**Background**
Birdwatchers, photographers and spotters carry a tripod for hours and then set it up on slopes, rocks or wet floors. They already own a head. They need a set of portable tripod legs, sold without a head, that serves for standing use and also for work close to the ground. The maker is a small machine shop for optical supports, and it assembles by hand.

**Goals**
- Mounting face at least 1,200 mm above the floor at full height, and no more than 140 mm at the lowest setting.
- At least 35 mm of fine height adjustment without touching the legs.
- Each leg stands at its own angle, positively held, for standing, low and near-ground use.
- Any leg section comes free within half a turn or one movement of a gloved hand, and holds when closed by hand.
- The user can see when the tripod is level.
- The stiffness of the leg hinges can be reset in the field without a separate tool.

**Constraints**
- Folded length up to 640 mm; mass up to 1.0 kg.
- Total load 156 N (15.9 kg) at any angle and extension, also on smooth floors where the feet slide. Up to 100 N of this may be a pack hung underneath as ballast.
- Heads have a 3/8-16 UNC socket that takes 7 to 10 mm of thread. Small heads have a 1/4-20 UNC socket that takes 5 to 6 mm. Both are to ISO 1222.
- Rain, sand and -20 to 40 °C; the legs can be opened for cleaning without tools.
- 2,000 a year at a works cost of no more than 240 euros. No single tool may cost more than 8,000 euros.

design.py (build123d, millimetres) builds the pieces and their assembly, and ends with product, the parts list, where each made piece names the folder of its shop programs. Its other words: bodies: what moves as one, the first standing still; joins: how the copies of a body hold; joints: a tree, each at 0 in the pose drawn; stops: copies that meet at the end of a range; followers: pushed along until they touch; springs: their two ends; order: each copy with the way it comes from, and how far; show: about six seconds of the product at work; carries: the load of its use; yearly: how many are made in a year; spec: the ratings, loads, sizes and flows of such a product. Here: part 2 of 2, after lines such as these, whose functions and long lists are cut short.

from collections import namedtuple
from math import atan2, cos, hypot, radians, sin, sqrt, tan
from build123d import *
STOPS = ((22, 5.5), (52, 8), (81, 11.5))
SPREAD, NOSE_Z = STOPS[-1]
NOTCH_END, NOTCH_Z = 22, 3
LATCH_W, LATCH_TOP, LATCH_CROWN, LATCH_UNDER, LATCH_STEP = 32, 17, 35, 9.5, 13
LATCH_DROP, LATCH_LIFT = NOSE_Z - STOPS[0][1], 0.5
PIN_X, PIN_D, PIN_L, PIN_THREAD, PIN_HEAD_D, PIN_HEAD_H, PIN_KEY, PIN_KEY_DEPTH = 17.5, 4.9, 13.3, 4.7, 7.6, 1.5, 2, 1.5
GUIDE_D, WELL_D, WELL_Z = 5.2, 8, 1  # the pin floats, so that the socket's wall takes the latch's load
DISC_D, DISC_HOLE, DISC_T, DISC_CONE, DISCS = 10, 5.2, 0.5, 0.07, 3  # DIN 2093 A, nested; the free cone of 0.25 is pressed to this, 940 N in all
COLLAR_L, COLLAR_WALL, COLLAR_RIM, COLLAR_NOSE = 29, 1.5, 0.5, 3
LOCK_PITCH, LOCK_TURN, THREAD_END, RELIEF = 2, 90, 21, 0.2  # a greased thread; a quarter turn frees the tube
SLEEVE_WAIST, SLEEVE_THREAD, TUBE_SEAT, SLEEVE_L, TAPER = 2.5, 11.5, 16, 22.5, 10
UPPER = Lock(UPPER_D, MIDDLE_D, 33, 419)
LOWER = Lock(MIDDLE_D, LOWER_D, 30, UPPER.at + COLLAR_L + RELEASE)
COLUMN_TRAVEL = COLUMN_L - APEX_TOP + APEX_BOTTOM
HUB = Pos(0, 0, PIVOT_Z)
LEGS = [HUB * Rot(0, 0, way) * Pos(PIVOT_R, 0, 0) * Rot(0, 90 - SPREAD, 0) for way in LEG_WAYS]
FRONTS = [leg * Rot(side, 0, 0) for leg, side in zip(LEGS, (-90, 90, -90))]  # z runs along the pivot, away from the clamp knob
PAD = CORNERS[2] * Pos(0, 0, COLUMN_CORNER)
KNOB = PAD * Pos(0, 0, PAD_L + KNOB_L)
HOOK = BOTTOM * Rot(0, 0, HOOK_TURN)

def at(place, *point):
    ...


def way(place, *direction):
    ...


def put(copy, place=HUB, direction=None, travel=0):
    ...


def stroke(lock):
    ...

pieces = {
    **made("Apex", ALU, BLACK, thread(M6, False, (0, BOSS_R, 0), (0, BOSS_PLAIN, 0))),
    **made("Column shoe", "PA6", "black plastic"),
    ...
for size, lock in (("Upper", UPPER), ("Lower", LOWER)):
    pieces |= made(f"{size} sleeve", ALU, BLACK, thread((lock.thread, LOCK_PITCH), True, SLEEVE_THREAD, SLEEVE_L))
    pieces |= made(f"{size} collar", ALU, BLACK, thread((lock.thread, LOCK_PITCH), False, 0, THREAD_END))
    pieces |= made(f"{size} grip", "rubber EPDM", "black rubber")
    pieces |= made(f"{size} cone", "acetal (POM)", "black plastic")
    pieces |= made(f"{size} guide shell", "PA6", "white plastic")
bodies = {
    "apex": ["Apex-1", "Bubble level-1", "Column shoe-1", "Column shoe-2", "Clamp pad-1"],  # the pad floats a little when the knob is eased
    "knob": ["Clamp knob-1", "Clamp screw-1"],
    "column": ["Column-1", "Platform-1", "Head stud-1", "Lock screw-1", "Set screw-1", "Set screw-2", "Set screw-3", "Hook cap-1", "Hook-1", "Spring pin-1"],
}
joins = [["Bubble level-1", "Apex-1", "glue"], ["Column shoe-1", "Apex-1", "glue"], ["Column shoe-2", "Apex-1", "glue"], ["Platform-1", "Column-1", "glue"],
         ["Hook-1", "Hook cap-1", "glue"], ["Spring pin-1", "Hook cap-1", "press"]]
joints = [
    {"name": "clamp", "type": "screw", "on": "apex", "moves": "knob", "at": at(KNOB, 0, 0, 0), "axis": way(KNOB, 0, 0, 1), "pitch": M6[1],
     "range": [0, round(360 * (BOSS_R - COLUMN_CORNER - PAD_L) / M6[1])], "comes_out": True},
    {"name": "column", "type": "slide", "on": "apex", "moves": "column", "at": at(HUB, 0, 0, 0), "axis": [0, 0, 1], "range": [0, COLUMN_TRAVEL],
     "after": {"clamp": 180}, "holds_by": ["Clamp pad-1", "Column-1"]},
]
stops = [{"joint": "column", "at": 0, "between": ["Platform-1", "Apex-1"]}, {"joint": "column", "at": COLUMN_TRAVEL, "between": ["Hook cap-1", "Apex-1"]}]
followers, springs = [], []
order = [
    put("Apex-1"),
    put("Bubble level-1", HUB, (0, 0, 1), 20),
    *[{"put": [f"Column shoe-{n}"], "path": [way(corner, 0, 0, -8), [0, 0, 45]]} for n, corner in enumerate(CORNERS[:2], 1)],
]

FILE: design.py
for n, (leg, front) in enumerate(zip(LEGS, FRONTS), 1):
    pair = {2 * n - 1: -1, 2 * n: 1}  # the copies on the two sides of this leg
    stack = [f"Friction bush-{n}", *[f"Disc spring-{DISCS * (n - 1) + k + 1}" for k in range(DISCS)]]
    along, back = (1, 0, 0), (-1, 0, 0)
    bodies[f"leg {n}"] = [f"{p}-{n}" for p in ("Leg socket", "Pivot barrel", "Friction washer", "Latch spring", "Upper tube", "Upper sleeve")] + stack + [f"Pivot screw-{k}" for k in pair]
    bodies[f"latch {n}"] = [f"Angle latch-{n}", f"Latch pin-{n}"]
    bodies[f"middle {n}"] = [f"Middle tube-{n}", f"Lower sleeve-{n}", *[f"Upper guide shell-{k}" for k in pair]]
    bodies[f"lower {n}"] = [f"{p}-{n}" for p in ("Lower tube", "Foot plug", "Foot stud", "Foot")] + [f"Lower guide shell-{k}" for k in pair]
    joins += [[f"{a}-{n}", f"{b}-{n}", how] for a, b, how in (("Upper tube", "Leg socket", "glue"), ("Upper sleeve", "Upper tube", "glue"), ("Lower sleeve", "Middle tube", "glue"),
                                                              ("Foot plug", "Lower tube", "glue"), ("Foot", "Foot stud", "overmould"), ("Pivot barrel", "Leg socket", "press"))]
    joins += [[f"Latch pin-{n}", f"Angle latch-{n}", "glue"], *[[f"Pivot screw-{k}", f"Pivot barrel-{n}", "glue"] for k in pair]]
    joints += [
        {"name": f"leg {n}", "type": "hinge", "on": "apex", "moves": f"leg {n}", "at": at(leg, 0, 0, 0), "axis": way(leg, 0, 1, 0), "range": [0, SPREAD],
         "holds_by": [f"Friction washer-{n}", "Apex-1"], "lifted": True},
        {"name": f"latch {n}", "type": "slide", "on": f"leg {n}", "moves": f"latch {n}", "at": at(leg, PIN_X, 0, NOTCH_Z), "axis": way(leg, 0, 0, 1), "range": [-LATCH_DROP, LATCH_LIFT]},
    ]
    # The latch also stops the leg at 22 and 52 degrees until a hand lifts it; only the ends are listed, and it follows the lug both ways
    stops += [{"joint": f"leg {n}", "at": 0, "between": [f"Angle latch-{n}", "Apex-1"]}, {"joint": f"leg {n}", "at": SPREAD, "between": [f"Leg socket-{n}", "Apex-1"]},
              {"joint": f"latch {n}", "at": LATCH_LIFT, "between": [f"Latch pin-{n}", f"Leg socket-{n}"]}]
    followers.append({"joint": f"latch {n}", "between": [f"Angle latch-{n}", "Apex-1"], "toward": -1})
    springs.append({"copy": f"Latch spring-{n}", "from": [f"latch {n}", at(leg, PIN_X, 0, LATCH_UNDER - PIN_L)], "to": [f"leg {n}", at(leg, PIN_X, 0, WELL_Z)]})
    for size, lock, outer, inner, end in (("Upper", UPPER, "leg", "middle", "Lower sleeve"), ("Lower", LOWER, "middle", "lower", "Foot plug")):
        collar, grip, cone, tube = f"{size} collar-{n}", f"{size} grip-{n}", f"{size} cone-{n}", f"{inner.title()} tube-{n}"
        name, line = f"{size.lower()} lock {n}", {"on": f"{outer} {n}", "at": at(leg, lock.at, 0, 0), "axis": way(leg, *along)}
        bodies[name] = [collar, grip, cone]  # the collar only pushes and pulls the cone, which is free to turn in its groove
        joins += [[grip, collar, "glue"], [cone, collar, "snap"]]
        joints += [  # only to come right off does a collar need its section drawn out; the first quarter turn is always free
            {"name": name, "type": "screw", "moves": name, **line, "pitch": LOCK_PITCH, "range": [0, 360 * SLEEVE_L / LOCK_PITCH], "comes_out": True,
             "after": {f"{inner} {n}": COLLAR_L}},
            {"name": f"{inner} {n}", "type": "slide", "moves": f"{inner} {n}", **line, "range": [0, stroke(lock)], "after": {name: LOCK_TURN}, "holds_by": [cone, tube], "lifted": True},
        ]
        stops += [{"joint": f"{inner} {n}", "at": 0, "between": [f"{end}-{n}", collar]}, {"joint": f"{inner} {n}", "at": stroke(lock), "between": [f"{size} guide shell-{2 * n}", cone]}]
        order.append({"group": name, "steps": [put(collar), put(grip, leg, along, 35), put(cone, leg, back, 35)]})
    order += [
        {"group": f"foot {n}", "steps": [put(f"Foot stud-{n}"), put(f"Foot-{n}", leg, along, 20)]},
        {"group": f"lower {n}", "steps": [put(f"Lower tube-{n}"), put(f"Foot plug-{n}", leg, along, 20), put(f"@lower lock {n}", leg, back, 520),
                                          *[put(f"Lower guide shell-{k}", leg, (0, 0, -side), 20) for k, side in pair.items()], put(f"@foot {n}", leg, along, 20)]},
        {"group": f"middle {n}", "steps": [put(f"Middle tube-{n}"), put(f"Lower sleeve-{n}", leg, along, 25), put(f"@upper lock {n}", leg, back, 490),
                                           *[put(f"Upper guide shell-{k}", leg, (0, 0, -side), 20) for k, side in pair.items()], put(f"@lower {n}", leg, along, 520)]},
        {"group": f"leg {n}", "steps": [put(f"Leg socket-{n}"), put(f"Upper tube-{n}", leg, along, 30), put(f"Upper sleeve-{n}", leg, along, 25), put(f"@middle {n}", leg, along, 490),
                                        put(f"Angle latch-{n}", leg, (0, 0, 1), 20), put(f"Latch spring-{n}", leg, (0, 0, -1), 25), put(f"Latch pin-{n}", leg, (0, 0, -1), 35)]},
        put(f"@leg {n}", leg, along, 40),
        put(f"Friction washer-{n}", leg, (0, 0, -1), 30),
        put(f"Pivot barrel-{n}", front, (0, 0, -1), 32),
        *[put(copy, front, (0, 0, 1), 14) for copy in stack],
        *[put(f"Pivot screw-{k}", front, (0, 0, side), 14) for k, side in pair.items()],
    ]
order += [
    {"group": "platform", "steps": [put("Platform-1"), *[put(f"Set screw-{n}", HUB, (0, 0, -1), 10) for n in (1, 2, 3)]]},
    {"group": "column", "steps": [put("Column-1"), put("@platform", HUB, (0, 0, 1), 20), put("Head stud-1", HUB, (0, 0, 1), 35), put("Lock screw-1", HUB, (0, 1, 0), 12)]},
    put("@column", HUB, (0, 0, 1), 90),
    {"group": "hook", "steps": [put("Hook cap-1"), put("Hook-1", HUB, (0, 0, -1), 30), put("Spring pin-1", HOOK, (-1, 0, 0), 10)]},
    put("@hook", HUB, (0, 0, -1), 35),
    put("Clamp pad-1", PAD, (0, 0, 1), 16),
    {"put": bodies["knob"], "from": way(KNOB, 0, 0, 1), "travel": 15},
]


def every_leg(joint, value):
    return {f"{joint} {n}": value for n in (1, 2, 3)}


product = {
    "name": "Carbon tripod with twist-lock legs",
    "yearly": 2000,
    "pieces": pieces,
    "bodies": bodies,
    "joins": joins,
    "joints": joints,
    "stops": stops,
    "followers": followers,
    "springs": springs,
    "order": order,
    "carries": [{"on": ["Platform-1"], "newtons": 156}],
    "show": [
        {"move": every_leg("leg", SPREAD - STOPS[0][0] + 0.5), "seconds": 1.5},
        {"move": every_leg("upper lock", LOCK_TURN) | every_leg("lower lock", LOCK_TURN), "seconds": 0.6},
        {"move": every_leg("middle", stroke(UPPER) - 1) | every_leg("lower", stroke(LOWER) - 1), "seconds": 2},
        {"move": every_leg("upper lock", 0) | every_leg("lower lock", 0) | {"clamp": 180}, "seconds": 0.6},
        {"move": {"column": COLUMN_TRAVEL}, "seconds": 1},
        {"move": {"clamp": 0}, "seconds": 0.4},
    ],
    "spec": {"grams": 1020, "mates": [["Head stud-1", "3/8-16"], ["Head stud-1", "1/4-20"]],
             "loads": [{"on": "Hook-1", "newtons": 100, "way": [0, 0, -1]}]},  # a pack as ballast
}
